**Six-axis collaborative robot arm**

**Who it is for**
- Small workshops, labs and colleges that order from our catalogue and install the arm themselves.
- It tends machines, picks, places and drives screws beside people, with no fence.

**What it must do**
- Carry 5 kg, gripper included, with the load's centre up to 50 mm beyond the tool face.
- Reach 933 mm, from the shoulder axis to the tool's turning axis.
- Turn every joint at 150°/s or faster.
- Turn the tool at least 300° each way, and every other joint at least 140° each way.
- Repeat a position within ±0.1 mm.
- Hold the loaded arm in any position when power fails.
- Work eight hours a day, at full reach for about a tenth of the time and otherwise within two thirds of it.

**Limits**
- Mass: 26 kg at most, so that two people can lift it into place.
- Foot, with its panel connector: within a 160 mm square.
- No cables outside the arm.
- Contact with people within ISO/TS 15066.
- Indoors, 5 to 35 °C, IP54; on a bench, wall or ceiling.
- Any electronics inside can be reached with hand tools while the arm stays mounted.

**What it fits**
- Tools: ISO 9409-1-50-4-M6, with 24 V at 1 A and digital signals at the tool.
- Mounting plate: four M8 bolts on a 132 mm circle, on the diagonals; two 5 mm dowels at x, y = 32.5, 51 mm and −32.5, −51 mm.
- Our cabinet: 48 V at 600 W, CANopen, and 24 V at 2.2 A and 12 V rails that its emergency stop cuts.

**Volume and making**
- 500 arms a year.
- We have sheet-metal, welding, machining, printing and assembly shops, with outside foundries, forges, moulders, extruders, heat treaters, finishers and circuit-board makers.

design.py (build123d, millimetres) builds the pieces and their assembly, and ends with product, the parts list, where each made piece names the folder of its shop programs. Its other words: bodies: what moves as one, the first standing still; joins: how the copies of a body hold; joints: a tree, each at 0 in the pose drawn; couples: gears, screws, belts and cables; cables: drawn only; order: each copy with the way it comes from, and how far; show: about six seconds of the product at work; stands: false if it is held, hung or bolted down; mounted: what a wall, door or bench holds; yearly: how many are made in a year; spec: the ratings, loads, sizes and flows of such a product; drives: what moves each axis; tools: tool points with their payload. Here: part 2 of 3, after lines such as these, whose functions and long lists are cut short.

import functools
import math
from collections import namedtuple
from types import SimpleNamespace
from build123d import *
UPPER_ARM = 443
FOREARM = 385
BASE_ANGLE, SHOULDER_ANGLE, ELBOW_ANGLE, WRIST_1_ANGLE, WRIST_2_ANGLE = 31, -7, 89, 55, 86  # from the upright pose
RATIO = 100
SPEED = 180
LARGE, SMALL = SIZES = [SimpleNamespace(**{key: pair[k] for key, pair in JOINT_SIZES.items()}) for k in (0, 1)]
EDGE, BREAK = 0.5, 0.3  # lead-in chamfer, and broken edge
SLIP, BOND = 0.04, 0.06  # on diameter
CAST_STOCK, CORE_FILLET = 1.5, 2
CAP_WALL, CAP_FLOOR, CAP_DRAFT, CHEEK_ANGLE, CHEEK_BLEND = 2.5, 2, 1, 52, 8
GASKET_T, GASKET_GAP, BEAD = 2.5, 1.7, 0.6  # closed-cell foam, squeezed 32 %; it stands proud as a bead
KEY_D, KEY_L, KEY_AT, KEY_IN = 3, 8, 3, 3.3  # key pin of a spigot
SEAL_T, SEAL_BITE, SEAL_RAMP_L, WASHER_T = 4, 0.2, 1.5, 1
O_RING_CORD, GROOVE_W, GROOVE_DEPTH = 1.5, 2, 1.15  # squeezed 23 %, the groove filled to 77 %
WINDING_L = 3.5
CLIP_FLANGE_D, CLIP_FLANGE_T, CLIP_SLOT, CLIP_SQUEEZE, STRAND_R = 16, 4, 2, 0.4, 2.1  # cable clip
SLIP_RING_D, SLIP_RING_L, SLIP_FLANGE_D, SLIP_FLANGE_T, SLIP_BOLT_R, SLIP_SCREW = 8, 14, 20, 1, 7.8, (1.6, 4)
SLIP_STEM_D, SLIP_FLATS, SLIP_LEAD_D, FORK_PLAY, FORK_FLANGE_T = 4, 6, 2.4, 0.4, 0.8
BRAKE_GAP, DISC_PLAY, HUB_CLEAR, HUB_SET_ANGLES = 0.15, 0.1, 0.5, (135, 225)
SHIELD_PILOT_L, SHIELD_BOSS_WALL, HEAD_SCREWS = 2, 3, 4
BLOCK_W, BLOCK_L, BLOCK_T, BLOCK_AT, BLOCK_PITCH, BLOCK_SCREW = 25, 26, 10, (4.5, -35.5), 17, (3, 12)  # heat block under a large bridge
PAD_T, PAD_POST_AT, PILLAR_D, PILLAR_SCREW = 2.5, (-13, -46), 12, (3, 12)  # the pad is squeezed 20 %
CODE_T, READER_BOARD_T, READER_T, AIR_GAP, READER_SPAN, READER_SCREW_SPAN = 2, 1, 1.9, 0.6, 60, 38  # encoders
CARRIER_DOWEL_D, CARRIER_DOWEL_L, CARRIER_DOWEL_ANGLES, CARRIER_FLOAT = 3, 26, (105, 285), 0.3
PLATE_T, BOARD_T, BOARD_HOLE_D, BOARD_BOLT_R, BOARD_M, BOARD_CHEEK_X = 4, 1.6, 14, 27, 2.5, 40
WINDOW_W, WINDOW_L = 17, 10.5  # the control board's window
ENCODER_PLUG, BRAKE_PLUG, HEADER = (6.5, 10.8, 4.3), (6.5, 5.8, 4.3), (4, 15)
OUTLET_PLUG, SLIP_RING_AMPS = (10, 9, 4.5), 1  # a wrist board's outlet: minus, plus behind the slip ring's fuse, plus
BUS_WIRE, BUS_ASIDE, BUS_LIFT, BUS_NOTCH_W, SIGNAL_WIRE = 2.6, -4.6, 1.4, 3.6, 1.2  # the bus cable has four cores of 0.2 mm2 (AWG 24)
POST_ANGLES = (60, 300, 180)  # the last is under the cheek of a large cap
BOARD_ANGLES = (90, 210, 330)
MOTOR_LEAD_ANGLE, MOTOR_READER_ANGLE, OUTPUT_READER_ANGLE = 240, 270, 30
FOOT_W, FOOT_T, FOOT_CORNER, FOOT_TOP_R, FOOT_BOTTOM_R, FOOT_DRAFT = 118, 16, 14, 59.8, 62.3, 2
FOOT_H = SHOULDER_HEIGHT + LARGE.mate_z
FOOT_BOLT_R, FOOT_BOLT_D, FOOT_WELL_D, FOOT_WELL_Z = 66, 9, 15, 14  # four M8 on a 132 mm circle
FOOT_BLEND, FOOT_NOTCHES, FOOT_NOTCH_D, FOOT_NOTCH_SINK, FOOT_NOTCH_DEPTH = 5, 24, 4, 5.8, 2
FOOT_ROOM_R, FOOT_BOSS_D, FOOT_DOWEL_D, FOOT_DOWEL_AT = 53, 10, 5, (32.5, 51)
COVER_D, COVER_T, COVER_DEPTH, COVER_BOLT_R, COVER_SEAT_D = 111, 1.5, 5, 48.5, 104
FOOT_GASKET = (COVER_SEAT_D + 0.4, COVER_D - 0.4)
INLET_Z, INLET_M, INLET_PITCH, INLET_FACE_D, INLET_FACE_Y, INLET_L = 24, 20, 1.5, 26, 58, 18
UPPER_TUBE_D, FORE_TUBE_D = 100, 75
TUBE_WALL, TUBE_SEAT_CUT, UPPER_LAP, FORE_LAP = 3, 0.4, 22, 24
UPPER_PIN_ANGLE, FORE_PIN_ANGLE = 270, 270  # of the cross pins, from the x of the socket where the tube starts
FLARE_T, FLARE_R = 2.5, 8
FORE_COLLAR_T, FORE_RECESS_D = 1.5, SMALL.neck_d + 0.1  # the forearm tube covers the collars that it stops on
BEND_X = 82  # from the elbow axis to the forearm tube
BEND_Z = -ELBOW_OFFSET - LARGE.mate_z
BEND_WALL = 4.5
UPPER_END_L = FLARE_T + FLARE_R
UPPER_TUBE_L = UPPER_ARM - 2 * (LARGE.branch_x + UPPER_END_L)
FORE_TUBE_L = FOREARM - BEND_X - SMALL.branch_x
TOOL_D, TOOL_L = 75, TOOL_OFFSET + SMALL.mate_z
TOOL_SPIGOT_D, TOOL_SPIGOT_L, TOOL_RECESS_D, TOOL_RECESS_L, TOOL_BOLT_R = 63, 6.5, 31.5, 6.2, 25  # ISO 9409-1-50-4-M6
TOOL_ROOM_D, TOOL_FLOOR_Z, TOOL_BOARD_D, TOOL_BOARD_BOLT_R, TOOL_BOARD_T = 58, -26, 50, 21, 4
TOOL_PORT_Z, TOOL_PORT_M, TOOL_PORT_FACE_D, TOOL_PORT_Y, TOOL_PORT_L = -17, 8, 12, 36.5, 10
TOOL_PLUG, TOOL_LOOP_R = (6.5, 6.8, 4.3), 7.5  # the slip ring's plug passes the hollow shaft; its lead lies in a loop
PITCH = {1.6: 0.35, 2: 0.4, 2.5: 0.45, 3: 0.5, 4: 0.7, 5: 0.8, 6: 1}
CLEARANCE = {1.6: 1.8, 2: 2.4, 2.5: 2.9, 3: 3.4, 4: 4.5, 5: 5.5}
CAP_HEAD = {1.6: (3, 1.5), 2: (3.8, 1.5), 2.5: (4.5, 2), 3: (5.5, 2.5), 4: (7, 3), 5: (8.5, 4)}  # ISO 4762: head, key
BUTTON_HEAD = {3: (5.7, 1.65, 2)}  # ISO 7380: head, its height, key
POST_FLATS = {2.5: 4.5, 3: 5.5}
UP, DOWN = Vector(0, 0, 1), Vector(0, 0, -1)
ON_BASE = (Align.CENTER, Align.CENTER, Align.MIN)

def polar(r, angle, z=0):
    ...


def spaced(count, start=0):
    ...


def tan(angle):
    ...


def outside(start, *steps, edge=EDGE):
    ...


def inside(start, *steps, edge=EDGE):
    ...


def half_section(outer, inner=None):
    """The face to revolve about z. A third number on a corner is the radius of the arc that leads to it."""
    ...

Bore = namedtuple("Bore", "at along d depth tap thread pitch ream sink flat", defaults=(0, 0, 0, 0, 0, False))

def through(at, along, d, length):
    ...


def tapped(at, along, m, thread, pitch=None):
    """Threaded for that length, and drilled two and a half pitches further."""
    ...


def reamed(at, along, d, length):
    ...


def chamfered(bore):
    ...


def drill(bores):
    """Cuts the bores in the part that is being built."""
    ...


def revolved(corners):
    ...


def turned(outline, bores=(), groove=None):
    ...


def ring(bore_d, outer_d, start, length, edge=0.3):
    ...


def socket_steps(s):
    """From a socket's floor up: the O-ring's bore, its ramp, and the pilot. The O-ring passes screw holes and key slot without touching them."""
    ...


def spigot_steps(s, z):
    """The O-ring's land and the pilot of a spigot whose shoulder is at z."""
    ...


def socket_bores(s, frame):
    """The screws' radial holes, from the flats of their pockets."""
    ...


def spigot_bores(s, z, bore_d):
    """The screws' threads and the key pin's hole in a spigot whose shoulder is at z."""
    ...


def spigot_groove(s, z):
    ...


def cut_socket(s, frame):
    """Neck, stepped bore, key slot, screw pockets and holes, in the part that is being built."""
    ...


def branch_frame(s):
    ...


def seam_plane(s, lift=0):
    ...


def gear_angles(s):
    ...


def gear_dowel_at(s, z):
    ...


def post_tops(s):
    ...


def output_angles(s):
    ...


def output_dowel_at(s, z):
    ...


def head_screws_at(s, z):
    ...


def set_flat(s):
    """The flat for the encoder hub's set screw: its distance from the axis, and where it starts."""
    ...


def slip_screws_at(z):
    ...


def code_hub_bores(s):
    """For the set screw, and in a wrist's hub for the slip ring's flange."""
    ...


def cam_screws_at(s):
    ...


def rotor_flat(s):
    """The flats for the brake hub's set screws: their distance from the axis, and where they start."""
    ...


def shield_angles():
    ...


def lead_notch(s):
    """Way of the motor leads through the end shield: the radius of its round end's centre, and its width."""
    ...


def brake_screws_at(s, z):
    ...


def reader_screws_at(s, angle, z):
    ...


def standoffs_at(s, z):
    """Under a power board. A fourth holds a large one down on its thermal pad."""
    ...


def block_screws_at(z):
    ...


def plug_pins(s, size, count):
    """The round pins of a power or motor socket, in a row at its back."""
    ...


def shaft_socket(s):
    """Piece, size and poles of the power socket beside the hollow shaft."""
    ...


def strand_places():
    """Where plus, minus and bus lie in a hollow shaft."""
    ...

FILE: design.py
def make_slip_ring():
    """For wrist 3, which turns twice round. Its flange is screwed on the encoder hub at z = 0, so its capsule turns with the hollow shaft that it hangs in."""
    return turned((outside(-SLIP_RING_L, (SLIP_RING_D, -1), (SMALL.hollow_bore_d - 0.1, 0), (SLIP_FLANGE_D, SLIP_FLANGE_T), edge=0.2),),
                  [Bore(UP * SLIP_FLANGE_T, DOWN, SLIP_STEM_D + 0.1, SLIP_RING_L - 1, flat=True),
                   *[through(at, UP, CLEARANCE[SLIP_SCREW[0]], SLIP_FLANGE_T) for at in slip_screws_at(0)]])


def make_slip_ring_rotor():
    """Its head stands up through the power board, where the fork keeps it from turning."""
    top = SMALL.power_z + BOARD_T + CLIP_FLANGE_T - SMALL.code_hub_top_z
    with BuildPart() as rotor:
        revolve(half_section(outside(SLIP_FLANGE_T + 1.05 - SLIP_RING_L, (SLIP_STEM_D, SLIP_FLANGE_T + 0.2), (SLIP_RING_D, top), edge=0.3)), Axis.Z)
        Box(2 * SLIP_RING_D, SLIP_FLATS, 4 * SLIP_RING_L, mode=Mode.INTERSECT)
    return rotor.part


def make_slip_ring_fork():
    """Takes the clip's place in wrist 3. It lies loose round the rotor's flats, so it puts no side load on the slip ring, and lifts off with the board.
    It goes over the slip ring's two plugs before they are pushed in."""
    with BuildPart() as fork:
        revolve(half_section(outside(0, (BOARD_HOLE_D + CLIP_SQUEEZE, BOARD_T), (CLIP_FLANGE_D, BOARD_T + FORK_FLANGE_T))), Axis.Z)
        with BuildSketch():
            Circle((SLIP_RING_D + FORK_PLAY) / 2)
            Rectangle(CLIP_FLANGE_D, SLIP_FLATS + FORK_PLAY, mode=Mode.INTERSECT)
        extrude(amount=BOARD_T + FORK_FLANGE_T, mode=Mode.SUBTRACT)
    return fork.part


def make_plug(size):
    """A side-entry socket with its keyed, latched plug in it; the leads leave at x = 0 toward +x. The two are one piece"""
    length, width, height = size
    with BuildPart() as plug:
        with Locations((-0.7 * length, 0, 0)):
            Box(0.6 * length, width, height, align=ON_BASE)
        with Locations((-0.2 * length, 0, 0.4)):
            Box(0.4 * length, width - 1.2, height - 1, align=ON_BASE)
            Box(0.4 * length, width / 3, height - 0.4, align=ON_BASE)
    return plug.part


def make_header(s):
    """The pins on the power board and their socket on the control board, as one piece"""
    with BuildPart() as header:
        Box(HEADER[1], HEADER[0], s.upper_standoff_l, align=ON_BASE)
    return header.part


def plug_places(s):
    """Where each plug's leads leave it, on its board's top: x points the way they go."""
    at = lambda r, angle, turn=0: Pos(polar(r, angle)) * Rot(0, 0, angle + turn)
    bend = lambda d: 3.3 * d
    return {"shaft power": at(BOARD_HOLE_D / 2 + 3, 180, 180), "branch power": at(s.harness_x - bend(s.power_wire) - 0.5, 0),
            "motor": at(s.lead_r - bend(s.motor_wire) - 0.3, MOTOR_LEAD_ANGLE), "brake": at(s.lead_r - bend(SIGNAL_WIRE) - 0.3, s.brake_plug_angle),
            "shaft bus": Pos(STRAND_R, 0) * at(WINDOW_W / 2 + 0.5, 270, 180), "branch bus": Pos(0, BUS_ASIDE) * at(SMALL.harness_x - bend(BUS_WIRE) - 0.3, 0),
            "motor encoder": at(SMALL.lead_r - bend(SIGNAL_WIRE) - 0.3, MOTOR_READER_ANGLE),
            "output encoder": at(SMALL.lead_r - bend(SIGNAL_WIRE) - 0.3, OUTPUT_READER_ANGLE), "header": Pos(0, WINDOW_W / 2 + 3.5)}


# ================================================================ foot
FOOT_SOCKET = Plane.XY.offset(FOOT_H)


def foot_skin(low=0, high=FOOT_H):
    """A square plate with a slightly tapered drum that bulges through its sides."""
    shoulder = FOOT_H - LARGE.band_w
    taper = (FOOT_BOTTOM_R - FOOT_TOP_R) / shoulder
    with BuildPart() as skin:
        with BuildSketch(Plane.XY.offset(low)):
            grown = -low * tan(FOOT_DRAFT)
            RectangleRounded(FOOT_W + 2 * grown, FOOT_W + 2 * grown, FOOT_CORNER + grown)
        extrude(amount=FOOT_T + FOOT_BLEND - low, taper=FOOT_DRAFT)
        root = FOOT_BOTTOM_R - (FOOT_T + FOOT_BLEND) * taper
        with BuildSketch(Plane.XZ):
            with Locations((root - 0.05, FOOT_T)):
                RectangleRounded(FOOT_W, FOOT_H, FOOT_BLEND, align=(Align.MIN, Align.MIN))
        revolve(axis=Axis.Z, mode=Mode.SUBTRACT)  # leaves the blend between plate and drum
        with Locations((0, 0, low)):
            Cone(FOOT_BOTTOM_R - low * taper, FOOT_BOTTOM_R - high * taper, high - low, align=ON_BASE)
    return skin.part


def foot_room(low=0, high=FOOT_H):
    """The cored inside, with four ribs for the cover's screws"""
    step = FOOT_H - LARGE.socket_depth - 3
    radius = lambda z: FOOT_ROOM_R - z * tan(FOOT_DRAFT)
    neck = LARGE.o_ring_bore_d / 2 - CAST_STOCK
    with BuildPart() as room:
        revolve(half_section([(radius(low), low), (radius(step - 3), step - 3), (neck, step), (neck - (high - step) * tan(FOOT_DRAFT), high)]), Axis.Z)
        for a in spaced(4, 45):
            with Locations(polar(COVER_BOLT_R + 1.5, a, low)):
                Cone(FOOT_BOSS_D / 2 + low * tan(FOOT_DRAFT), FOOT_BOSS_D / 2 + high * tan(FOOT_DRAFT), high - low, align=ON_BASE, mode=Mode.SUBTRACT)
    return room.part


def foot_top_bores():
    return [bore for a in spaced(4, 45) for bore in (through(polar(FOOT_BOLT_R, a, FOOT_T), DOWN, FOOT_BOLT_D, FOOT_T),
                                                     Bore(polar(FOOT_BOLT_R, a, FOOT_H), DOWN, FOOT_WELL_D, FOOT_H - FOOT_WELL_Z, flat=True))]


def foot_under_bores():
    x, y = FOOT_DOWEL_AT
    return [*[tapped(polar(COVER_BOLT_R, a, COVER_DEPTH), UP, LARGE.post_m, 7.5) for a in spaced(4, 45)],
            *[reamed(Vector(side * x, side * y, 0), UP, FOOT_DOWEL_D, 6) for side in (1, -1)]]


def foot_inlet_bores():
    at = Vector(0, INLET_FACE_Y, INLET_Z)
    return [Bore(at + (0, 5, 0), Vector(0, -1, 0), INLET_FACE_D, 5, flat=True), tapped(at, Vector(0, -1, 0), INLET_M, 12, INLET_PITCH)]


def foot_notches():
    """A ring of countersunk notches under the band's edge, by which it is lifted."""
    z = FOOT_H - LARGE.band_w - 0.5
    return [Bore(polar(FOOT_TOP_R + 0.5, a, z), polar(-1, a), FOOT_NOTCH_D, FOOT_NOTCH_DEPTH, sink=FOOT_NOTCH_SINK) for a in spaced(FOOT_NOTCHES, 180 / FOOT_NOTCHES)]


def make_foot():
    with BuildPart() as foot:
        add(foot_skin())
        add(foot_room(), mode=Mode.SUBTRACT)
        Cylinder(COVER_D / 2 + 0.3, COVER_DEPTH, align=ON_BASE, mode=Mode.SUBTRACT)
        add(ring(COVER_SEAT_D, COVER_D, COVER_DEPTH, GASKET_GAP, edge=0), mode=Mode.SUBTRACT)  # the gasket's seat; the cover bears on the ribs
        cut_socket(LARGE, FOOT_SOCKET)
        drill(foot_top_bores() + foot_under_bores() + foot_inlet_bores() + foot_notches())
    return foot.part


def make_foot_cover():
    with BuildPart() as cover:
        with BuildSketch():
            Circle(COVER_D / 2)
            with PolarLocations(COVER_BOLT_R, 4, 45):
                Circle(CLEARANCE[LARGE.post_m] / 2, mode=Mode.SUBTRACT)
        extrude(amount=COVER_T)
    return cover.part


def make_foot_gasket():
    return ring(*FOOT_GASKET, 0, GASKET_T, edge=0)


def make_panel_socket(m, length, collar_d, nose_d, nose_l):
    """A round keyed socket; z = 0 is the face that it is screwed against."""
    with BuildPart() as socket:
        revolve(half_section(outside(-length, (m, 0), (nose_d, nose_l), edge=0.4)), Axis.Z)
        with BuildSketch():
            RegularPolygon(collar_d / 2, 6)
        extrude(amount=nose_l / 3)
        with BuildSketch(Plane.XY.offset(nose_l)):
            Circle(0.38 * nose_d)
            with Locations((0.38 * nose_d, 0)):
                Rectangle(nose_d / 5, nose_d / 8, mode=Mode.SUBTRACT)
        extrude(amount=-nose_l / 2, mode=Mode.SUBTRACT)
    return socket.part


# ================================================================ tubes and bend
def tube_seat_d(tube_d):
    return tube_d - 2 * TUBE_WALL + TUBE_SEAT_CUT


def tube_outline(tube_d, length, lap, recess=0):
    """Both ends are bored alike: a seat for the bond, behind a recess of that depth for the collar."""
    seat, bore = tube_seat_d(tube_d), tube_d - 2 * TUBE_WALL
    steps = [(seat, lap + 1), ((seat, bore), lap + 2), (bore, length - lap - 2), ((bore, seat), length - lap - 1), (seat, length - recess)]
    if recess:
        steps = [(FORE_RECESS_D, recess), *steps, (FORE_RECESS_D, length)]
    return outside(0, (tube_d, length), edge=0), inside(0, *steps, edge=0.4)


def upper_tube_outline():
    return tube_outline(UPPER_TUBE_D, UPPER_TUBE_L, UPPER_LAP)


def forearm_tube_outline():
    return tube_outline(FORE_TUBE_D, FORE_TUBE_L, FORE_LAP, FORE_COLLAR_T)


def cross_pin_bore(frame, d, z, angle):
    """For the pin that clocks a bonded end in its tube and backs up the bond"""
    return reamed(frame.from_local_coords(polar(d / 2, angle, z)), frame.from_local_coords(polar(-1, angle)) - frame.origin, KEY_D, KEY_L)


def upper_tube_bores():
    return [cross_pin_bore(Plane.XY, UPPER_TUBE_D, z, UPPER_PIN_ANGLE) for z in (UPPER_LAP / 2, UPPER_TUBE_L - UPPER_LAP / 2)]


def forearm_tube_bores():
    return [cross_pin_bore(Plane.XY, FORE_TUBE_D, z, FORE_PIN_ANGLE) for z in (FORE_LAP / 2, FORE_TUBE_L - FORE_LAP / 2)]


def make_upper_tube():
    return turned(upper_tube_outline(), upper_tube_bores())


def make_forearm_tube():
    return turned(forearm_tube_outline(), forearm_tube_bores())


def lap_d(tube_d):
    return tube_seat_d(tube_d) - 2 * BOND


def upper_end_outline():
    s, r, end = LARGE, UPPER_TUBE_D / 2, UPPER_END_L + UPPER_LAP
    flange = outside(-s.spigot_l, *spigot_steps(s, 0), (2 * s.branch_r, FLARE_T))
    lap = outside(UPPER_END_L, (lap_d(UPPER_TUBE_D), end))[2:]
    return ([*flange, (r + FLARE_R, FLARE_T), (r, UPPER_END_L, FLARE_R), (lap[0][0], UPPER_END_L), *lap],
            inside(-s.spigot_l, (s.tube_end_bore_d, 0), (UPPER_TUBE_D - 14, end)))


def upper_end_bores():
    return [*spigot_bores(LARGE, 0, LARGE.tube_end_bore_d), cross_pin_bore(Plane.XY, lap_d(UPPER_TUBE_D), UPPER_END_L + UPPER_LAP / 2, UPPER_PIN_ANGLE)]


def make_upper_tube_end():
    """Flared end, bonded into the upper tube."""
    return turned(upper_end_outline(), upper_end_bores(), spigot_groove(LARGE, 0))


def forearm_end_outline():
    s = SMALL
    return (outside(-s.spigot_l, *spigot_steps(s, 0), (s.neck_d, FORE_COLLAR_T), (lap_d(FORE_TUBE_D), FORE_LAP), edge=BREAK),
            inside(-s.spigot_l, (s.tube_end_bore_d, FORE_COLLAR_T + 2), (FORE_TUBE_D - 12, FORE_LAP)))


def forearm_end_bores():
    return [*spigot_bores(SMALL, 0, SMALL.tube_end_bore_d), cross_pin_bore(Plane.XY, lap_d(FORE_TUBE_D), FORE_LAP / 2, -FORE_PIN_ANGLE)]


def make_forearm_tube_end():
    return turned(forearm_end_outline(), forearm_end_bores(), spigot_groove(SMALL, 0))


BEND_SOCKET = Plane((BEND_X, 0, BEND_Z), x_dir=(0, 1, 0), z_dir=(1, 0, 0))
BEND_ENDS = (LARGE, Plane.XY, 0), (SMALL, BEND_SOCKET, FORE_LAP)  # each with the length that it runs on past its plane


def bend_body(wall=0):
    """Lofted through ellipses from the elbow's socket, at z = 0, round to the forearm's neck."""
    wide, narrow = LARGE.branch_r, SMALL.branch_r
    top, end = -LARGE.band_w, BEND_X - SMALL.band_w
    with BuildPart() as body:
        for f in (0, 0.25, 0.5, 0.75, 1):
            swing = polar(1, 90 * f)
            throat = Vector(end - (end - wide) * swing.X, 0, top + (BEND_Z + narrow - top) * swing.Y)
            heel = Vector(end - (end + wide) * swing.X, 0, top + (BEND_Z - narrow - top) * swing.Y)
            across, half = throat - heel, narrow + (wide - narrow) * (1 - f * f * (3 - 2 * f))
            with BuildSketch(Plane((throat + heel) / 2, x_dir=across, z_dir=across.cross(Vector(0, 1, 0)))):
                Ellipse(across.length / 2 - wall, half - wall)
        loft()
    return body.part


def bend_room(reach):
    """The cored inside; it narrows to the thick rings at its ends, and runs on past them by reach."""
    with BuildPart() as room:
        add(bend_body(BEND_WALL))
        for s, frame, past in BEND_ENDS:
            with BuildSketch(frame.offset(-s.socket_depth - 1)):
                Circle(s.branch_r + 1)
            extrude(amount=s.socket_depth, mode=Mode.SUBTRACT)
            with BuildSketch(frame.offset(-s.socket_depth - 1)):
                Circle(s.o_ring_bore_d / 2 - CAST_STOCK)
            extrude(amount=s.socket_depth + 1 + past + reach)
        fillet(room.faces().filter_by(GeomType.BSPLINE).edges().filter_by(lambda edge: min(edge.bounding_box().size.X, edge.bounding_box().size.Z) < 0.01), CORE_FILLET)
    return room.part


def bend_skin(reach):
    with BuildPart() as skin:
        add(bend_body())
        for s, frame, past in BEND_ENDS:
            with BuildSketch(frame.offset(-s.band_w)):
                Circle(s.branch_r + 0.3)
            extrude(amount=s.band_w + past + reach)
    return skin.part


def bend_pin_bore():
    return cross_pin_bore(BEND_SOCKET, lap_d(FORE_TUBE_D), FORE_LAP / 2, FORE_PIN_ANGLE)


def make_forearm_bend():
    """The forearm tube is bonded straight onto its spigot, so that no wrist-size seam has to bear the elbow's torque."""
    neck, spigot = [(SMALL.neck_d / 2, -SMALL.band_w), (SMALL.neck_d / 2, FORE_COLLAR_T)], outside(FORE_COLLAR_T, (lap_d(FORE_TUBE_D), FORE_LAP))[2:]
    with BuildPart() as bend:
        add(bend_skin(0))
        add(bend_room(1), mode=Mode.SUBTRACT)
        cut_socket(LARGE, Plane.XY)
        add(BEND_SOCKET * revolved((*neck, (spigot[0][0], FORE_COLLAR_T), *spigot, (FORE_TUBE_D, FORE_LAP), (FORE_TUBE_D, -SMALL.band_w))), mode=Mode.SUBTRACT)  # the band's seat and the spigot
        drill([bend_pin_bore()])
    return bend.part


# ================================================================ tool flange
def tool_outline():
    s = SMALL
    return (outside(-TOOL_L, (TOOL_SPIGOT_D - 0.02, TOOL_SPIGOT_L - TOOL_L), (TOOL_D, -s.band_w), (s.neck_d, 0), edge=BREAK),
            [*inside(-TOOL_L, (TOOL_RECESS_D, 0))[:2], (TOOL_RECESS_D / 2, TOOL_RECESS_L - TOOL_L), (0, TOOL_RECESS_L - TOOL_L), (0, TOOL_FLOOR_Z),
             (TOOL_ROOM_D / 2, TOOL_FLOOR_Z), *inside(TOOL_FLOOR_Z, (TOOL_ROOM_D, -s.socket_depth), *socket_steps(s))[2:]])


def tool_face_bores():
    return [*[chamfered(tapped(polar(TOOL_BOLT_R, a, -TOOL_L), UP, 6, 8)) for a in spaced(4, 45)], chamfered(reamed(polar(TOOL_BOLT_R, 0, -TOOL_L), UP, 6, TOOL_RECESS_L))]


def tool_board_bores():
    return [tapped(polar(TOOL_BOARD_BOLT_R, a, TOOL_FLOOR_Z), DOWN, BOARD_M, 5) for a in (90, 270)]


def tool_port_bores():
    at = Vector(0, TOOL_PORT_Y, TOOL_PORT_Z)
    return [Bore(at + (0, 2, 0), Vector(0, -1, 0), TOOL_PORT_FACE_D, 2, flat=True), tapped(at, Vector(0, -1, 0), TOOL_PORT_M, TOOL_PORT_L, 1)]


def make_tool_flange():
    with BuildPart() as flange:
        revolve(half_section(*tool_outline()), Axis.Z)
        cut_socket(SMALL, Plane.XY)
        drill(tool_face_bores() + tool_board_bores() + tool_port_bores())
    return flange.part


TOOL_PLUG_PLACE = Pos(-TOOL_LOOP_R, -2 * TOOL_LOOP_R, TOOL_FLOOR_Z + TOOL_BOARD_T)


def make_tool_board():
    """Potted input and output module with a socket for the tool port"""
    with BuildPart() as board:
        with BuildSketch():
            Circle(TOOL_BOARD_D / 2)
            with PolarLocations(TOOL_BOARD_BOLT_R, 2, 90):
                Circle(CLEARANCE[BOARD_M] / 2, mode=Mode.SUBTRACT)
        extrude(amount=TOOL_BOARD_T)
        with Locations((0, 10, TOOL_BOARD_T)):
            Box(10, 6, TOOL_PORT_Z - TOOL_FLOOR_Z - TOOL_BOARD_T + 2, align=ON_BASE)
    return board.part


# ================================================================ standard parts
def keyed(outline, flats, top, depth):
    with BuildPart() as screw:
        revolve(half_section(outline), Axis.Z)
        with BuildSketch(Plane.XY.offset(top)):
            RegularPolygon(flats / 2, 6, major_radius=False)
        extrude(amount=-depth, mode=Mode.SUBTRACT)
    return screw.part


def shank(m, length):
    return [(0.38 * m, -length), (m / 2, 0.12 * m - length)]


@functools.cache
def make_cap_screw(m, length):
    head, key = CAP_HEAD[m]
    return keyed([*shank(m, length), (m / 2, 0), (head / 2, 0), (head / 2, 0.9 * m), (head / 2 - 0.08 * m, m)], key, m, 0.55 * m)


def make_button_screw(m, length):
    head, height, key = BUTTON_HEAD[m]
    return keyed([*shank(m, length), (m / 2, 0), (head / 2, 0), (head / 2, 0.15 * height), (0.6 * key, height, -0.7 * head)], key, height, 0.4 * m)


def make_set_screw(m, length):
    return keyed([*shank(m, length), (m / 2, 0)], m / 2, 0, 1.1 * m)


def make_dowel(d, length):
    return turned((outside(0, (d, length), edge=0.1 * d),))


def post_thread(m, length):
    return min(2.5 * m, length - 1.5)


def make_post(m, length, stud):
    """Hexagon standoff: a stud below z = 0, a tapped hole at the top."""
    with BuildPart() as post:
        with BuildSketch():
            RegularPolygon(POST_FLATS[m] / 2, 6, major_radius=False)
        extrude(amount=length)
        revolve(half_section([*shank(m, stud), (m / 2, 0)]), Axis.Z)
        with Locations((0, 0, length)):
            Hole(m / 2, post_thread(m, length) + 0.5)
    return post.part


# ================================================================ the chain of frames, from foot to tool
def turn(angle):
    return Rot(0, 0, angle)


def onto_output(s, frame, angle):
    """The frame of the socket that sits on a module's output."""
    return frame * turn(angle) * Pos(0, 0, s.mate_z)


def into_socket(s, socket, angle):
    """The frame of a module whose output sits in that socket."""
    return socket * Pos(0, 0, -s.mate_z) * turn(angle)


def on_branch(s, frame):
    return frame * Location(branch_frame(s))


def by_branch(s, socket):
    """The frame of a module whose branch has that socket frame."""
    return socket * Location(branch_frame(s)).inverse()


def facing(socket, distance, angle):
    """The socket at the other end of a tube."""
    return socket * Pos(0, 0, distance) * Rot(180, 0, 0) * turn(angle)

FOOT_FRAME = turn(-BASE_ANGLE)
FOOT_MOUTH = FOOT_FRAME * Location(FOOT_SOCKET)
J1 = into_socket(LARGE, FOOT_MOUTH, BASE_ANGLE - 90)
J2 = into_socket(LARGE, on_branch(LARGE, J1), SHOULDER_ANGLE + 90)
J3 = by_branch(LARGE, facing(on_branch(LARGE, J2), UPPER_ARM - 2 * LARGE.branch_x, 180))
BEND_FRAME = onto_output(LARGE, J3, ELBOW_ANGLE + 180)
BEND_MOUTH = BEND_FRAME * Location(BEND_SOCKET)
J4 = by_branch(SMALL, facing(BEND_MOUTH, FOREARM - BEND_X - SMALL.branch_x, 0))
J5 = by_branch(SMALL, onto_output(SMALL, J4, WRIST_1_ANGLE - 90))
J6 = by_branch(SMALL, onto_output(SMALL, J5, WRIST_2_ANGLE - 90))
TOOL_FRAME = onto_output(SMALL, J6, 0)

Joint = namedtuple("Joint", "name s frame socket housing output angle limit")
JOINTS = [  # limit: each way from the upright pose; within it, the controller keeps the links off each other and off the bench
    Joint("base", LARGE, J1, FOOT_MOUTH, "turret", "foot", BASE_ANGLE, 180),
    Joint("shoulder", LARGE, J2, on_branch(LARGE, J1), "upper arm", "turret", SHOULDER_ANGLE, 180),
    Joint("elbow", LARGE, J3, BEND_FRAME, "upper arm", "forearm", ELBOW_ANGLE, 160),
    Joint("wrist 1", SMALL, J4, on_branch(SMALL, J5), "forearm", "first wrist link", WRIST_1_ANGLE, 180),
    Joint("wrist 2", SMALL, J5, on_branch(SMALL, J6), "first wrist link", "second wrist link", WRIST_2_ANGLE, 180),
    Joint("wrist 3", SMALL, J6, TOOL_FRAME, "second wrist link", "tool", 0, 360),
]
LINKS = ["foot", "turret", "upper arm", "forearm", "first wrist link", "second wrist link", "tool"]

# ================================================================ copies, joins and order of assembly
PLACES, BODIES = {}, {link: [] for link in LINKS}
JOINS, MOTIONS, COUPLES, DRIVES = [], [], [], []


def point(frame, at):
    return (frame * Pos(at)).position


def way(frame, along):
    return point(frame, along) - frame.position


def place(piece, body, *frames):
    """Enters copies of a piece, and gives their names."""
    first = len(PLACES.setdefault(piece, []))
    PLACES[piece] += frames
    names = [f"{piece}-{first + k + 1}" for k in range(len(frames))]
    BODIES.setdefault(body, []).extend(names)
    return names


def copies(piece, shape):
    return [shape.moved(frame) for frame in PLACES[piece]]


def driven(at, along):
    """Place of a screw that is driven along that way."""
    return Location(Plane(at, z_dir=-Vector(along)))


def join(kind, first, second):
    JOINS.extend([a, b, kind] for a in first for b in second)


def put(names, side=None, travel=0):
    return {"put": names, "from": side, "travel": travel} if travel else {"put": names}


def group(name, steps, side, travel):
    return [{"group": name, "steps": steps}, put(["@" + name], side, travel)]


def key_pin(s, body, socket):
    return place("Key pin", body, socket * Pos(s.socket_d / 2 - KEY_IN, 0, -KEY_AT) * Rot(0, 90, 0))


def o_ring(s, body, socket):
    return {"put": place(f"{s.name} O-ring", body, socket * Pos(0, 0, -s.groove_at - GROOVE_W / 2)), "in_place": "opened"}


def seam(s, body, socket, screw="ring screw"):
    """The screws of a socket, and the band over them. A tube's aluminium end takes the longer ones."""
    steps = [put(place(f"{s.name} {screw}", body, socket * driven(bore.at, bore.along)), way(socket, -bore.along), s.tube_screw_l + s.ring_head_t + 1) for bore in socket_bores(s, Plane.XY)]
    return [*steps, {"put": place(f"{s.name} band", body, socket), "in_place": "opened"}]


def module(joint):
    """Enters one joint module; gives the steps that build it, and those that close it."""
    s, frame = joint.s, joint.frame
    rotor = joint.name + " rotor"
    out = joint.socket * Pos(0, 0, -s.mate_z)
    back, front = way(frame, UP), way(frame, DOWN)
    fixed = lambda piece, *at: place(f"{s.name} {piece}", joint.housing, *[frame * a for a in at or [Pos()]])
    slow = lambda piece, *at: place(f"{s.name} {piece}", joint.output, *[out * a for a in at or [Pos()]])
    fast = lambda piece, *at: place(f"{s.name} {piece}", rotor, *[frame * a for a in at or [Pos()]])
    common = lambda piece, *at: place(piece, joint.housing, *[frame * a for a in at])
    level = lambda z: Pos(0, 0, z)

    # motor and gear: with the gear pulled off, the wave generator's screws and both rotor seals lie open
    spline, cup, cam = fixed("circular spline"), slow("flexspline"), fast("wave generator")
    gear = [*spline, *fixed("roller outer ring"), *slow("roller inner ring"), *cup]
    shaft, magnets, sleeve, stator = fast("rotor shaft"), fast("magnet rotor"), fixed("motor sleeve"), fixed("stator")
    front_inner, front_outer = fast("front bearing inner", level(s.front_bearing_z)), fixed("front bearing outer", level(s.front_bearing_z))
    rear_inner, rear_outer = fast("rear bearing inner", level(s.rear_bearing_z)), fixed("rear bearing outer", level(s.rear_bearing_z))
    shaft_seal = fixed("shaft seal", level(s.nose_z + SEAL_T) * Rot(180, 0, 0))
    inner_seal = fast("inner seal", level(s.shaft_z + s.inner_seal[1] + 0.2) * Rot(180, 0, 0))
    core = [put(sleeve), put(front_inner + front_outer, back, 50), put(stator, back, 45),
            *group(joint.name + " rotor", [put(shaft), put(inner_seal, front, 10), put(magnets, back, 60), put(rear_inner + rear_outer, back, 30)], back, 60),
            put(shaft_seal, front, 15),  # after the rotor: the anvil reaches the front bearing's inner ring through the seal's empty seat
            put(cam, front, 15), put(fast("cam screw", *[driven(at, UP) for at in cam_screws_at(s)]), front, 20),
            *group(joint.name + " gear", [put(gear), put(fixed("gear O-ring", level(s.gear_back_z - GROOVE_DEPTH / 2)), back, 5),
                                          put(slow("shaft O-ring", level(s.gear_z + GROOVE_W / 2)), front, 5)], front, 25)]
    join("press", front_inner + rear_inner + inner_seal, shaft)
    join("press", front_outer + shaft_seal, sleeve)
    join("glue", stator, sleeve)
    join("glue", magnets, shaft)

    # housing and output
    across, pitch = way(out.inverse() * frame, (1, 0, 0)), 360 / HEAD_SCREWS
    clocked = turn(pitch * round(math.degrees(math.atan2(across.Y, across.X)) / pitch))  # the encoder hub's set screw faces the low side of the seam
    housing, flange, hollow = fixed("housing"), slow("output flange"), slow("hollow shaft", clocked)
    dowel = fixed("gear dowel", Pos(gear_dowel_at(s, s.bulkhead_z + s.bulkhead_t - s.dowel_l)))
    output_seal = fixed("output seal", level(s.seal_z - s.seal_t))
    key, flange_dowel = key_pin(s, joint.output, joint.socket), place("Key pin", joint.output, out * Pos(output_dowel_at(s, s.gear_z + 3 - KEY_L)))
    output = [put(flange), put(key, way(out, (1, 0, 0)), KEY_L), put(flange_dowel, back, 20), o_ring(s, joint.output, joint.socket)]
    steps = [put(housing), put(dowel, front, 60), *group(joint.name + " core", core, front, 115),
             put(fixed("gear screw", *[driven(polar(s.gear_bolt_r, a, s.gear_back_z - s.gear_flange_t), UP) for a in gear_angles(s)]), front, 60),
             put(output_seal, front, 15), *group(joint.name + " output", output, front, 25),
             put(slow("output screw", *[driven(polar(s.output_r, a, s.flange_z), UP) for a in output_angles(s)]), front, 20),
             put(hollow, front, 145), put(slow("shaft screw", *[driven(at, UP) for at in head_screws_at(s, s.head_z)]), front, 15)]
    join("press", dowel + output_seal, housing)
    join("press", key + flange_dowel, flange)

    # end shield and brake: brake, hub and shield come off again in that order, by their screws alone
    shield, washer = fixed("end shield"), fixed("wave washer", level(s.rear_bearing_z + s.rear_bearing[2]))
    carrier_dowels = common("Carrier dowel", *[Pos(polar(s.post_r, a, s.sleeve_end_z + 0.5)) for a in CARRIER_DOWEL_ANGLES])
    pillars = fixed("pillar", *[Pos(polar(s.post_r, a, s.shield_top_z)) for a in POST_ANGLES])
    shield_steps = [put(shield), put(carrier_dowels, back, 10), put(pillars, back, 10)]
    if s.cooled:
        shield_steps.append(put(common("Pillar screw", *[driven(polar(s.post_r, a, s.sleeve_end_z), UP) for a in POST_ANGLES]), front, 15))
    hub, motor_code = fast("brake hub"), fast("code ring", level(s.motor_code_z))
    steps += [put(washer, back, 60), *group(joint.name + " shield", shield_steps, back, 60),
              put(fixed("shield screw", *[driven(polar(s.shield_bolt_r, a, s.shield_top_z - s.shield_sink), DOWN) for a in shield_angles()]), back, 65),
              *group(joint.name + " brake hub", [put(hub), put(motor_code, back, 10)], back, 50),
              *[put(fast("hub screw", driven(polar(rotor_flat(s)[0] + s.hub_set_l, a, s.hub_set_z), polar(-1, a))), way(frame, polar(1, a)), s.hub_set_l + 3) for a in HUB_SET_ANGLES],
              put(fixed("brake") + fast("brake disc"), back, 50),
              put(fixed("brake screw", *[driven(at, DOWN) for at in brake_screws_at(s, s.brake_top_z)]), back, 55)]
    join("press", carrier_dowels, shield)
    join("glue", motor_code, hub)

    # carrier with encoders and heat block
    plate = fixed("carrier plate")
    steady_inner, steady_outer = slow("encoder bearing inner", level(s.plate_z)), fixed("encoder bearing outer", level(s.plate_z))
    code_hub, output_code, grub = slow("encoder hub", clocked), slow("code ring", level(s.output_code_z)), code_hub_bores(s)[0]
    carrier = [put(plate), put(fixed("encoder reader", level(s.plate_z) * turn(MOTOR_READER_ANGLE) * Rot(180, 0, 0)), front, 15),
               put(common("Reader screw", *[driven(at, UP) for at in reader_screws_at(s, MOTOR_READER_ANGLE, s.plate_z - READER_BOARD_T)]), front, 15)]
    if s.cooled:
        block, pad = common("Heat block", level(s.deck_z)), common("Thermal pad", level(s.deck_z + BLOCK_T))
        carrier += [put(block, back, 10), put(common("Block screw", *[driven(at, UP) for at in block_screws_at(s.plate_z)]), front, 15), put(pad, back, 10)]
        join("glue", pad, block)  # by its tacky side
    posts = [Pos(polar(s.post_r, a, s.deck_z)) for a in POST_ANGLES]
    steps += [*group(joint.name + " carrier", carrier, back, 45),
              *group(joint.name + " encoder hub", [put(code_hub), put(output_code, front, 15), put(steady_inner + steady_outer, front, 10)], back, 35),
              put(fixed("encoder reader", level(s.deck_z) * turn(OUTPUT_READER_ANGLE)), way(frame, polar(1, OUTPUT_READER_ANGLE)), 8),
              put(common("Reader screw", *[driven(at, DOWN) for at in reader_screws_at(s, OUTPUT_READER_ANGLE, s.deck_z + READER_BOARD_T)]), back, 15),
              put(slow("set screw", clocked * driven(polar(set_flat(s)[0] + s.set_l, 180, s.set_z), grub.along)), way(out * clocked, -grub.along), s.set_l + 2),
              put(fixed("cap post", *posts[:2]) + fixed("short cap post" if s.cheek_x else "cap post", posts[2]), back, 40)]
    join("press", steady_inner, code_hub)
    join("glue", output_code, code_hub)

    # the slip ring goes in lead first, before the boards, so that its plug hangs out of the output when the tool flange is offered up
    slips = joint.limit > 180
    if slips:
        seat = out * clocked * level(s.code_hub_top_z)
        steps += [put(place("Slip ring", joint.output, seat) + common("Slip ring rotor", level(s.code_hub_top_z)), back, 40),
                  put(place("Slip ring screw", joint.output, *[seat * Pos(at) for at in slip_screws_at(SLIP_FLANGE_T)]), back, 25)]

    # drive boards
    plugs, on_power, on_control = plug_places(s), level(s.power_z + BOARD_T), level(s.control_z + BOARD_T)
    columns = lambda z: [Pos(polar(BOARD_BOLT_R, a, z)) for a in BOARD_ANGLES]
    power, control = fixed("power board", level(s.power_z)), common("Control board", level(s.control_z))
    power_parts = [*common(shaft_socket(s)[0], on_power * plugs["shaft power"]), *fixed("power plug", on_power * plugs["branch power"]), *fixed("motor plug", on_power * plugs["motor"]),
                   *common("Brake plug", on_power * plugs["brake"]), *fixed("board header", on_power * plugs["header"])]
    control_parts = [*common("Bus plug", on_control * plugs["shaft bus"], on_control * plugs["branch bus"]),
                     *common("Encoder plug", on_control * plugs["motor encoder"], on_control * plugs["output encoder"])]
    steps += [put(fixed("lower standoff", *[Pos(at) for at in standoffs_at(s, s.deck_z)]), back, 40),
              *group(joint.name + " power board", [put(power), put(power_parts, back, 15)], back, 30),
              *([put(common("Board screw", on_power * Pos(*PAD_POST_AT)), back, 15)] if s.cooled else []),
              put(fixed("upper standoff", *columns(s.power_z + BOARD_T)), back, 30),
              *group(joint.name + " control board", [put(control), put(control_parts, back, 15)], back, 20),
              put(common("Board screw", *columns(s.control_z + BOARD_T)), back, 15)]
    join("solder", power_parts, power)
    join("solder", control_parts, control)

    # what holds the harness, and the cap
    holder = common("Slip ring fork" if slips else "Cable clip", level(s.power_z))
    join("press", holder, power)
    cap, gasket = fixed("cap"), fixed("gasket", Location(seam_plane(s, GASKET_GAP - GASKET_T)))
    closing = [put(holder, back, 45), *group(joint.name + " cap", [put(cap), put(gasket, front, 60)], back, 60),
               put(fixed("cap screw", *[Pos(top + UP * CAP_FLOOR) for top in post_tops(s)]), back, 30)]
    join("glue", gasket, cap)

    # motion
    on, moves = sorted((joint.housing, joint.output), key=LINKS.index)
    MOTIONS.extend([
        {"name": joint.name, "type": "hinge", "on": on, "moves": moves, "at": frame.position, "axis": back, "range": [-joint.limit - joint.angle, joint.limit - joint.angle]},
        {"name": rotor, "type": "hinge", "on": joint.housing, "moves": rotor, "at": frame.position, "axis": back if on == joint.housing else front}])
    COUPLES.append({"follows": rotor, "drive": joint.name, "ratio": -RATIO, "between": cam + cup, "unit": True})
    DRIVES.append({"joint": joint.name, "by": stator + magnets, "rated": s.rated, "peak": s.peak, "speed": SPEED, "brake": True})
    return steps, closing


def tube_end(s, name, body, socket, tube):
    """A bonded end for one of a tube's sockets."""
    end, key = place(name + " end", body, socket), key_pin(s, body, socket)
    join("glue", end, tube)
    join("press", key, end)
    return end, [put(end, way(socket, DOWN), 30), put(key, way(socket, (1, 0, 0)), KEY_L), o_ring(s, body, socket)]


def cross_pins(body, frame, bores, tube, ends):
    """They go in flush while the bond is wet."""
    steps = []
    for bore, end in zip(bores, ends):
        pin = place("Key pin", body, frame * Location(Plane(bore.at + bore.along * 0.1, z_dir=bore.along)))
        join("press", pin, tube + end)
        steps.append(put(pin, way(frame, -bore.along), KEY_L + 1))
    return steps


def arm():
    """The arm is built outward from its upper tube, and the foot goes on last. Screws in metal go in with threadlocker.
    The caps' screws go in dry and are locked by their nylon patch, since the caps are of ABS.
    A wrist's harness goes down its hollow shaft from the cap's side: the bus plug first, then the two-pole power plug.
    A harness section is threaded before its seam is shut, and plugged and clipped before the caps go on; the order leaves cables out"""
    built, closings = zip(*[module(joint) for joint in JOINTS])
    unit = lambda k, socket, side: group(JOINTS[k].name + " module", built[k], way(socket, side), 25)
    lower, upper, wrist = on_branch(LARGE, J2), on_branch(LARGE, J3), on_branch(SMALL, J4)
    bend = place("Forearm bend", "forearm", BEND_FRAME)
    inlet = FOOT_FRAME * driven((0, INLET_FACE_Y, INLET_Z), (0, -1, 0))
    foot = [put(place("Foot", "foot", FOOT_FRAME)), put(place("Inlet socket", "foot", inlet), way(inlet, UP), 25)]
    port = TOOL_FRAME * driven((0, TOOL_PORT_Y, TOOL_PORT_Z), (0, -1, 0))
    tool_board, tool_plug = place("Tool board", "tool", TOOL_FRAME * Pos(0, 0, TOOL_FLOOR_Z)), place("Tool plug", "tool", TOOL_FRAME * TOOL_PLUG_PLACE)
    join("solder", tool_plug, tool_board)
    tool = [put(place("Tool flange", "tool", TOOL_FRAME)), *group("tool board", [put(tool_board), put(tool_plug, way(TOOL_FRAME, UP), 10)], way(TOOL_FRAME, UP), 35),
            put(place("Tool board screw", "tool", *[TOOL_FRAME * Pos(b.at + UP * TOOL_BOARD_T) for b in tool_board_bores()]), way(TOOL_FRAME, UP), 40),
            put(place("Tool socket", "tool", port), way(port, UP), 15)]
    cover = place("Foot cover", "foot", FOOT_FRAME * Pos(0, 0, COVER_DEPTH - COVER_T))
    cover_gasket = place("Foot gasket", "foot", FOOT_FRAME * Pos(0, 0, COVER_DEPTH))
    join("glue", cover_gasket, cover)
    upper_start = lower * Pos(0, 0, UPPER_END_L)
    upper_tube, fore_tube = place("Upper tube", "upper arm", upper_start), place("Forearm tube", "forearm", BEND_MOUTH)
    (lower_end, lower_steps), (upper_end, upper_steps) = [tube_end(LARGE, "Upper tube", "upper arm", socket, upper_tube) for socket in (lower, upper)]
    wrist_end, wrist_steps = tube_end(SMALL, "Forearm tube", "forearm", wrist, fore_tube)
    join("glue", bend, fore_tube)
    forearm = [put(fore_tube), *wrist_steps, put(bend, way(BEND_MOUTH, DOWN), 30), *cross_pins("forearm", BEND_MOUTH, forearm_tube_bores(), fore_tube, (bend, wrist_end)),
               {"put": place("Small band", "forearm", BEND_MOUTH), "in_place": "opened"}, *unit(3, wrist, DOWN), *seam(SMALL, "forearm", wrist, "tube screw")]
    return [
        put(upper_tube), *lower_steps, *upper_steps, *cross_pins("upper arm", upper_start, upper_tube_bores(), upper_tube, (lower_end, upper_end)),
        *unit(1, lower, DOWN), *seam(LARGE, "upper arm", lower, "tube screw"), *unit(2, upper, DOWN), *seam(LARGE, "upper arm", upper, "tube screw"),
        *group("forearm", forearm, way(BEND_FRAME, DOWN), 25), *seam(LARGE, "forearm", BEND_FRAME),
        *unit(4, JOINTS[3].socket, DOWN), *seam(SMALL, "first wrist link", JOINTS[3].socket),
        *unit(5, JOINTS[4].socket, DOWN), *seam(SMALL, "second wrist link", JOINTS[4].socket),
        *group("tool flange", tool, way(TOOL_FRAME, DOWN), 20), *seam(SMALL, "tool", TOOL_FRAME),
        *unit(0, JOINTS[1].socket, DOWN), *seam(LARGE, "turret", JOINTS[1].socket),
        *group("foot", foot, DOWN, 25), *seam(LARGE, "foot", FOOT_MOUTH),
        *group("foot cover", [put(cover), put(cover_gasket, UP, 10)], DOWN, 10),
        put(place("Large cap screw", "foot", *[FOOT_FRAME * driven(polar(COVER_BOLT_R, a, COVER_DEPTH - COVER_T), UP) for a in spaced(4, 45)]), DOWN, 15),
        *[step for closing in closings for step in closing]]


ORDER = arm()


# ================================================================ cables
def run(body, frame, *stations):
    return [[body, point(frame, at), way(frame, along)] for at, along in stations]


def backward(stations):
    return [[body, at, -along] for body, at, along in stations[::-1]]


def strands(s):
    """Plus, minus and bus of a harness section: diameter, colour, offset across a plug, and place in a hollow shaft."""
    return [(d, colour, at.Y, at.X) for d, colour, at in zip((s.power_wire, s.power_wire, BUS_WIRE), ("red", "blue", "green"), strand_places())]


def plug_height(s, bus):
    return s.control_z + BOARD_T + BUS_LIFT if bus else s.power_z + BOARD_T + s.power_plug[2] / 2


def from_shaft_plug(s, k, fused=False):
    """A strand's first station, at its plug beside the boards' middle."""
    _, _, y, x = strands(s)[k]
    plug = plug_places(s)["shaft bus" if k == 2 else "shaft power"]
    mouth, z = plug.position, plug_height(s, k == 2)
    if s is SMALL and k < 2:
        minus, fused_plus, plus = [point(plug, pin).Y for pin in plug_pins(s, *shaft_socket(s)[1:])]
        y = (fused_plus if fused else plus, minus)[k]
    return (Vector(x, mouth.Y, z), Vector(0, 1, 0)) if k == 2 else (Vector(mouth.X, y, z), Vector(1, 0, 0))


def to_axis(s, k):
    """From the plug, round a bend, to where the strand runs straight down."""
    (d, _, y, x), (mouth, along) = strands(s)[k], from_shaft_plug(s, k)
    corner, bend = Vector(x, y, mouth.Z), 3.3 * d
    straight = (corner - mouth).dot(along) - bend
    return [(mouth, along), *[(mouth + along * straight, along)] * (straight > 0.5), (corner + DOWN * bend, DOWN)]


def through_shaft(joint, k):
    """From a plug, through the clip, down into the hollow shaft."""
    _, _, y, x = strands(joint.s)[k]
    return run(joint.housing, joint.frame, *to_axis(joint.s, k), ((x, y, joint.s.output_code_z - 5), DOWN))


def to_slip_ring(joint, k):
    """Its three pairs of cores leave the rotor's top. The power pairs lie in a loop, which gives their plug its stroke.
    The red pair is crimped in the plug's fused middle pole; its unfused pole stays empty."""
    s, bend = joint.s, 3.3 * SIGNAL_WIRE
    (_, _, y, x), (mouth, along) = strands(s)[k], from_shaft_plug(s, k, fused=True)
    top = s.power_z + BOARD_T + CLIP_FLANGE_T
    if k == 2:
        corner = Vector(x, y, mouth.Z)
        way_in = [(corner - along * bend, along), (corner + DOWN * bend, DOWN)]
    else:
        step = Vector(bend, (y - mouth.Y) / 3)
        way_in = [(mouth + step + UP * bend, UP), (mouth + 2 * (step + UP * bend), along), (mouth + 3 * step + UP * bend, DOWN)]
    over = way_in[-1][0]
    return run(joint.housing, joint.frame, (mouth, along), *way_in, ((over.X, over.Y, top), DOWN))


def through_branch(joint, k):
    """From a plug at the boards' flat, down beside the motor sleeve, and out along the branch."""
    s = joint.s
    d, _, y, lift = strands(s)[k]
    z, bend, x, end = plug_height(s, k == 2), 3.3 * d, s.harness_x, s.branch_x - s.spigot_l
    mouth, aside = plug_places(s)["branch bus" if k == 2 else "branch power"].position.X, BUS_ASIDE if k == 2 else y
    return run(joint.housing, joint.frame, ((mouth, aside, z), (1, 0, 0)), *[((x - bend, aside, z), (1, 0, 0))] * (x - bend - mouth > 1),
               ((x, aside, z - bend), DOWN), *[((x, aside, s.deck_z - 6), DOWN)] * (k == 2), ((x, y, lift + end - x), DOWN), ((end, y, lift), (1, 0, 0)))


def harness():
    """Six sections, each of two power wires and a bus cable, laid loose so that they twist one by one, and then the slip ring's own leads."""
    j1, j2, j3, j4, j5, j6 = JOINTS
    cables = []
    for k in range(3):
        _, _, y, x = strands(LARGE)[k]
        foot_z, sweep = FOOT_H - LARGE.spigot_l, FOOT_H - LARGE.spigot_l - INLET_Z
        inlet = run("foot", FOOT_FRAME, ((y, INLET_FACE_Y - INLET_L, INLET_Z + x), (0, -1, 0)), ((y, sweep, INLET_Z + x), (0, -1, 0)), ((y, x, foot_z), UP))
        bend = run("forearm", BEND_FRAME, ((x, y, -LARGE.spigot_l), DOWN), ((x - BEND_Z - LARGE.spigot_l, y, BEND_Z + x), (1, 0, 0)), ((BEND_X + 20, y, BEND_Z + x), (1, 0, 0)))
        sections = [(LARGE, inlet + backward(through_shaft(j1, k))),
                    (LARGE, through_branch(j1, k) + backward(through_shaft(j2, k))),
                    (LARGE, through_branch(j2, k) + backward(through_branch(j3, k))),
                    (SMALL, through_shaft(j3, k) + bend + backward(through_branch(j4, k))),
                    (SMALL, through_shaft(j4, k) + backward(through_branch(j5, k))),
                    (SMALL, through_shaft(j5, k) + backward(through_branch(j6, k)))]
        finish = strands(LARGE)[k][1] + " plastic"
        cables += [{"d": strands(s)[k][0], "finish": finish, "through": stations} for s, stations in sections]
        cables.append({"d": SIGNAL_WIRE, "finish": finish, "through": to_slip_ring(j6, k)})
    return cables


def leads(joint):
    """Motor phases, brake lead and the two encoder cables of one module."""
    s, plugs, cables = joint.s, plug_places(joint.s), []
    outward, inward = (1, 0, 0), (-1, 0, 0)

    def lead(d, colour, angle, y, start, plug, z):
        bend, mouth = 3.3 * d, math.hypot(plugs[plug].position.X, plugs[plug].position.Y)
        end = [((s.lead_r, y, z - bend), UP), *[((s.lead_r - bend, y, z), inward)] * (s.lead_r - bend - mouth > 1), ((mouth, y, z), inward)]
        cables.append({"d": d, "finish": colour + " plastic", "through": run(joint.housing, joint.frame * turn(angle), *start, *end)})

    def sideways(r, z, y=0, d=SIGNAL_WIRE):
        bend = 3.3 * d
        return [((r, y, z), outward), ((s.lead_r - bend, y, z), outward), ((s.lead_r, y, z + bend), UP)]

    root_r, root_z, sweep = lead_notch(s)[0] - 1.5, s.stator_z + s.stator_l + WINDING_L, 3.3 * s.motor_wire
    for y, colour in zip((-1.1 * s.motor_wire, 0, 1.1 * s.motor_wire), ("yellow", "white", "brown")):  # under the brake, through the end shield's notch
        start = [((root_r, y, root_z), UP), *sideways(root_r + sweep, root_z + sweep, y, s.motor_wire)]
        lead(s.motor_wire, colour, MOTOR_LEAD_ANGLE, y, start, "motor", s.power_z + BOARD_T + s.motor_plug[2] / 2)
    lead(SIGNAL_WIRE, "black", s.brake_plug_angle, 0, sideways(s.brake_d / 2, s.brake_top_z - 3), "brake", s.power_z + BOARD_T + BRAKE_PLUG[2] / 2)
    for angle, z, plug in ((MOTOR_READER_ANGLE, s.plate_z - 0.8, "motor encoder"), (OUTPUT_READER_ANGLE, s.deck_z + 0.8, "output encoder")):
        lead(SIGNAL_WIRE, "grey", angle, 0, sideways(s.reader_bolt_r + 3, z), plug, s.control_z + BOARD_T + ENCODER_PLUG[2] / 2)
    return cables


def slip_ring_lead():
    """Power and bus in one sleeve. Its loop lets it be plugged with the tool flange 30 mm off its seat."""
    r, z = TOOL_LOOP_R, TOOL_PLUG_PLACE.position.Z + TOOL_PLUG[2] / 2
    stations = run("tool", TOOL_FRAME, ((0, 0, SMALL.code_hub_top_z - SLIP_RING_L - SMALL.mate_z), DOWN), ((0, 0, z + r), DOWN),
                   ((r, 0, z), (1, 0, 0)), ((2 * r, -r, z), (0, -1, 0)), ((r, -2 * r, z), (-1, 0, 0)), ((-r, -2 * r, z), (-1, 0, 0)))
    return {"d": SLIP_LEAD_D, "finish": "black plastic", "through": stations}


TOOL_LEAD = {"d": 3, "finish": "grey plastic", "through": run("tool", TOOL_FRAME, ((0, 13, TOOL_PORT_Z), (0, 1, 0)), ((0, TOOL_PORT_Y - TOOL_PORT_L, TOOL_PORT_Z), (0, 1, 0)))}

# ================================================================ list of pieces
ORANGE, BLACK = "#e05a1e paint", "#1e1e20 plastic"
READER_SCREW, BOARD_SCREW, TOOL_BOARD_SCREW = (2, 4), (BOARD_M, 6), (BOARD_M, 8)
STUD_L = 5
SLIP_RING = f"flanged capsule slip ring {SLIP_RING_D} mm, 6 ways of {SLIP_RING_AMPS} A, gold contacts, with sleeved leads"


def made(name, material, finish):
    return {name: {"folder": name.lower().replace(" ", "_"), "material": material, "finish": finish}}


def bought(name, what, finish, grams, material="steel", **more):
    return {name: {"bought": what, "finish": finish, "material": material, "grams": grams, **more}}


def screw(name, m, length, standard="ISO4762"):
    return {name: {"bought": f"{standard} M{m}x{length}", "finish": "blackened steel"}}


def thread(male, m, start, end, pitch=None):
    return {"male": male, "d": m, "pitch": pitch or PITCH[m], "from": start, "to": end}


def post(name, metal, m, length, stud):
    threads = [thread(True, m, (0, 0, 0), (0, 0, -stud)), thread(False, m, (0, 0, length), (0, 0, length - post_thread(m, length)))]
    return bought(name, f"{metal} standoff M{m} x {length}, male-female", metal, round(0.022 * m * m * (length + 2), 1), metal, threads=threads)


def post_sizes(s):
    """Thread, length and stud of each standoff."""
    return {**({} if s.cooled else {"pillar": (s.post_m, s.pillar_l, STUD_L)}),
            "cap post": (s.post_m, s.post_l, s.post_stud_l), "short cap post": (s.post_m, s.short_post_l, s.post_stud_l),
            "lower standoff": (BOARD_M, s.lower_standoff_l, STUD_L), "upper standoff": (BOARD_M, s.upper_standoff_l, STUD_L)}


def module_pieces(s):
    n, by_size = s.name + " ", lambda large, small: large if s is LARGE else small
    gear = f"strain wave reducer unit size {s.gear_size}, {RATIO}:1, long cup, high torque, with sealed crossed roller bearing for {s.tilt_moment} N m of tilt"
    motor = f"frameless servo motor {s.stator_d} x {s.stator_l}, 48 V {s.motor_watts} W {s.motor_amps} A, {s.motor_torque} N m"
    brake = f"spring-applied hollow-shaft disc brake {s.brake_d} x {s.brake_bore_d} x {s.brake_l}, {s.brake_torque} N m, 24 V {s.brake_watts} W"
    washer = f"wave washer {s.washer_d} x {s.washer_bore_d} x {s.washer_strip}, {s.washer_waves} waves, free height {s.washer_free}, {s.preload} N at {WASHER_T}"
    encoder = f"absolute magnetic ring encoder {s.code_d} mm, 3.3 V, 19 bit"
    # The rotor's bearings have C3 clearance, since their press fits take up the normal one.
    front, rear, steady = ["ball bearing " + kind for kind in by_size(("6809-2Z/C3", "6806-2Z/C3", "6705-2Z"), ("6805-2Z/C3", "6803-2Z/C3", "6702-2Z"))]
    pieces = {
        **made(n + "housing", "aluminium A356", ORANGE), **made(n + "cap", "ABS", BLACK),
        **made(n + "gasket", "foam", "black rubber"), **made(n + "band", "rubber EPDM", "black rubber"),
        **made(n + "output flange", "steel C45", "nickel"), **made(n + "hollow shaft", "alloy steel 42CrMo4", "steel"),
        **made(n + "motor sleeve", "aluminium 6061-T6", "aluminium"), **made(n + "rotor shaft", "alloy steel 42CrMo4", "steel"),
        **made(n + "end shield", "aluminium 6061-T6", "aluminium"), **made(n + "brake hub", "aluminium 6061-T6", "aluminium"),
        **made(n + "carrier plate", "aluminium 5052-H32", "aluminium"),
        **made(n + "encoder hub", "aluminium 6061-T6", "aluminium"), **made(n + "power board", "FR4", "green plastic"),
        **bought(n + "circular spline", gear, "steel", by_size(815, 230)), **bought(n + "roller outer ring", gear, "steel", by_size(140, 50)),
        **bought(n + "roller inner ring", gear, "steel", by_size(410, 70),
                 threads=[thread(False, s.output_m, polar(s.output_r, a, s.gear_z), polar(s.output_r, a, s.gear_z + s.roller_l - 1)) for a in output_angles(s)]),
        **bought(n + "flexspline", gear, "steel", by_size(58, 19)),
        **bought(n + "wave generator", gear, "steel", by_size(175, 32)),
        **bought(n + "stator", motor, "copper", by_size(580, 105)), **bought(n + "magnet rotor", motor, "dark grey steel", by_size(230, 30)),
        **bought(n + "front bearing inner", front, "steel", by_size(15, 8)), **bought(n + "front bearing outer", front, "steel", by_size(25, 14)),
        **bought(n + "rear bearing inner", rear, "steel", by_size(9, 3)), **bought(n + "rear bearing outer", rear, "steel", by_size(17, 5)),
        **bought(n + "encoder bearing inner", steady, "steel", by_size(2.5, 1.3)), **bought(n + "encoder bearing outer", steady, "steel", by_size(4.5, 2.2)),
        **bought(n + "wave washer", washer, "steel", by_size(2.3, 0.5), "spring steel"),
        **bought(n + "shaft seal", f"rotary lip seal {s.front_bearing[0]} x {s.shaft_seal_d} x {SEAL_T} NBR", "black rubber", by_size(5, 3), "rubber NBR"),
        **bought(n + "inner seal", f"rotary lip seal {s.hollow_d} x {s.inner_seal[0]} x {s.inner_seal[1]} NBR", "black rubber", by_size(1.8, 0.6), "rubber NBR"),
        **bought(n + "output seal", f"rotary lip seal {s.land_d} x {s.seal_d} x {s.seal_t} NBR, made to order", "black rubber", by_size(9, 4), "rubber NBR"),
        **bought(n + "brake", brake, "zinc steel", by_size(255, 100)), **bought(n + "brake disc", brake, "#5a4632 plastic", by_size(8, 3), "phenolic laminate"),
        **screw(n + "ring screw", s.ring_m, s.ring_l, s.ring_standard), **screw(n + "tube screw", s.ring_m, s.tube_screw_l, s.ring_standard),
        **bought(n + "cap screw", f"sealing socket cap screw M{s.post_m} x {s.cap_screw_l}, with a nylon patch, and an O-ring under its head", "blackened steel", by_size(0.8, 0.45),
                 threads=[thread(True, s.post_m, (0, 0, 0), (0, 0, -s.cap_screw_l))]),
        **{n + name: {"bought": f"ORING {bore}x{O_RING_CORD}"} for name, bore in (("O-ring", s.o_ring_d), ("gear O-ring", s.gear_o_ring_d), ("shaft O-ring", s.shaft_o_ring_d))},
        **bought(n + "code ring", encoder + ", code ring", "dark grey steel", by_size(8, 3)),
        **bought(n + "encoder reader", encoder + ", read head", "green plastic", by_size(2, 1), "FR4"),
        **bought(n + "power plug", f"keyed 2-pole socket and plug, {by_size(30, 12)} A", "yellow plastic", by_size(3, 1), "PA6"),
        **bought(n + "motor plug", f"keyed 3-pole socket and plug, {by_size(30, 10)} A", "yellow plastic", by_size(4, 1.2), "PA6"),
        **bought(n + "board header", f"board-to-board connector pair 2 x 10, 1.27 mm pitch, {s.upper_standoff_l} mm stack", BLACK, 1, "PA6"),
        n + "gear dowel": {"bought": f"ISO2338 {s.dowel_d}x{s.dowel_l}"},
        **screw(n + "shaft screw", s.head_m, s.head_screw_l), **screw(n + "gear screw", s.gear_m, s.gear_l), **screw(n + "output screw", s.output_m, s.output_l),
        **screw(n + "cam screw", s.cam_m, s.cam_l), **screw(n + "shield screw", s.shield_m, s.shield_l), **screw(n + "brake screw", s.brake_m, s.brake_screw_l),
        **screw(n + "set screw", s.set_m, s.set_l, "ISO4026"), **screw(n + "hub screw", s.hub_set_m, s.hub_set_l, "ISO4026"),
    }
    for name, size in post_sizes(s).items():
        pieces |= post(n + name, "brass" if "standoff" in name else "steel", *size) if n + name in PLACES else {}
    return pieces


if __name__ == "__main__":
    assembly = Compound(children=[
        *copies("Foot", make_foot()),  # Foot
        *copies("Foot cover", make_foot_cover()),  # Foot cover
        *copies("Foot gasket", make_foot_gasket()),  # Foot gasket
        *copies("Inlet socket", make_panel_socket(INLET_M, INLET_L, INLET_FACE_D - 1, 19, 14)),  # Inlet socket
        *copies("Upper tube", make_upper_tube()),  # Upper tube
        *copies("Upper tube end", make_upper_tube_end()),  # Upper tube end
        *copies("Forearm bend", make_forearm_bend()),  # Forearm bend
        *copies("Forearm tube", make_forearm_tube()),  # Forearm tube
        *copies("Forearm tube end", make_forearm_tube_end()),  # Forearm tube end
        *copies("Tool flange", make_tool_flange()),  # Tool flange
        *copies("Tool board", make_tool_board()),  # Tool board
        *copies("Tool plug", make_plug(TOOL_PLUG)),  # Tool plug
        *copies("Tool board screw", make_cap_screw(*TOOL_BOARD_SCREW)),  # Tool board screw
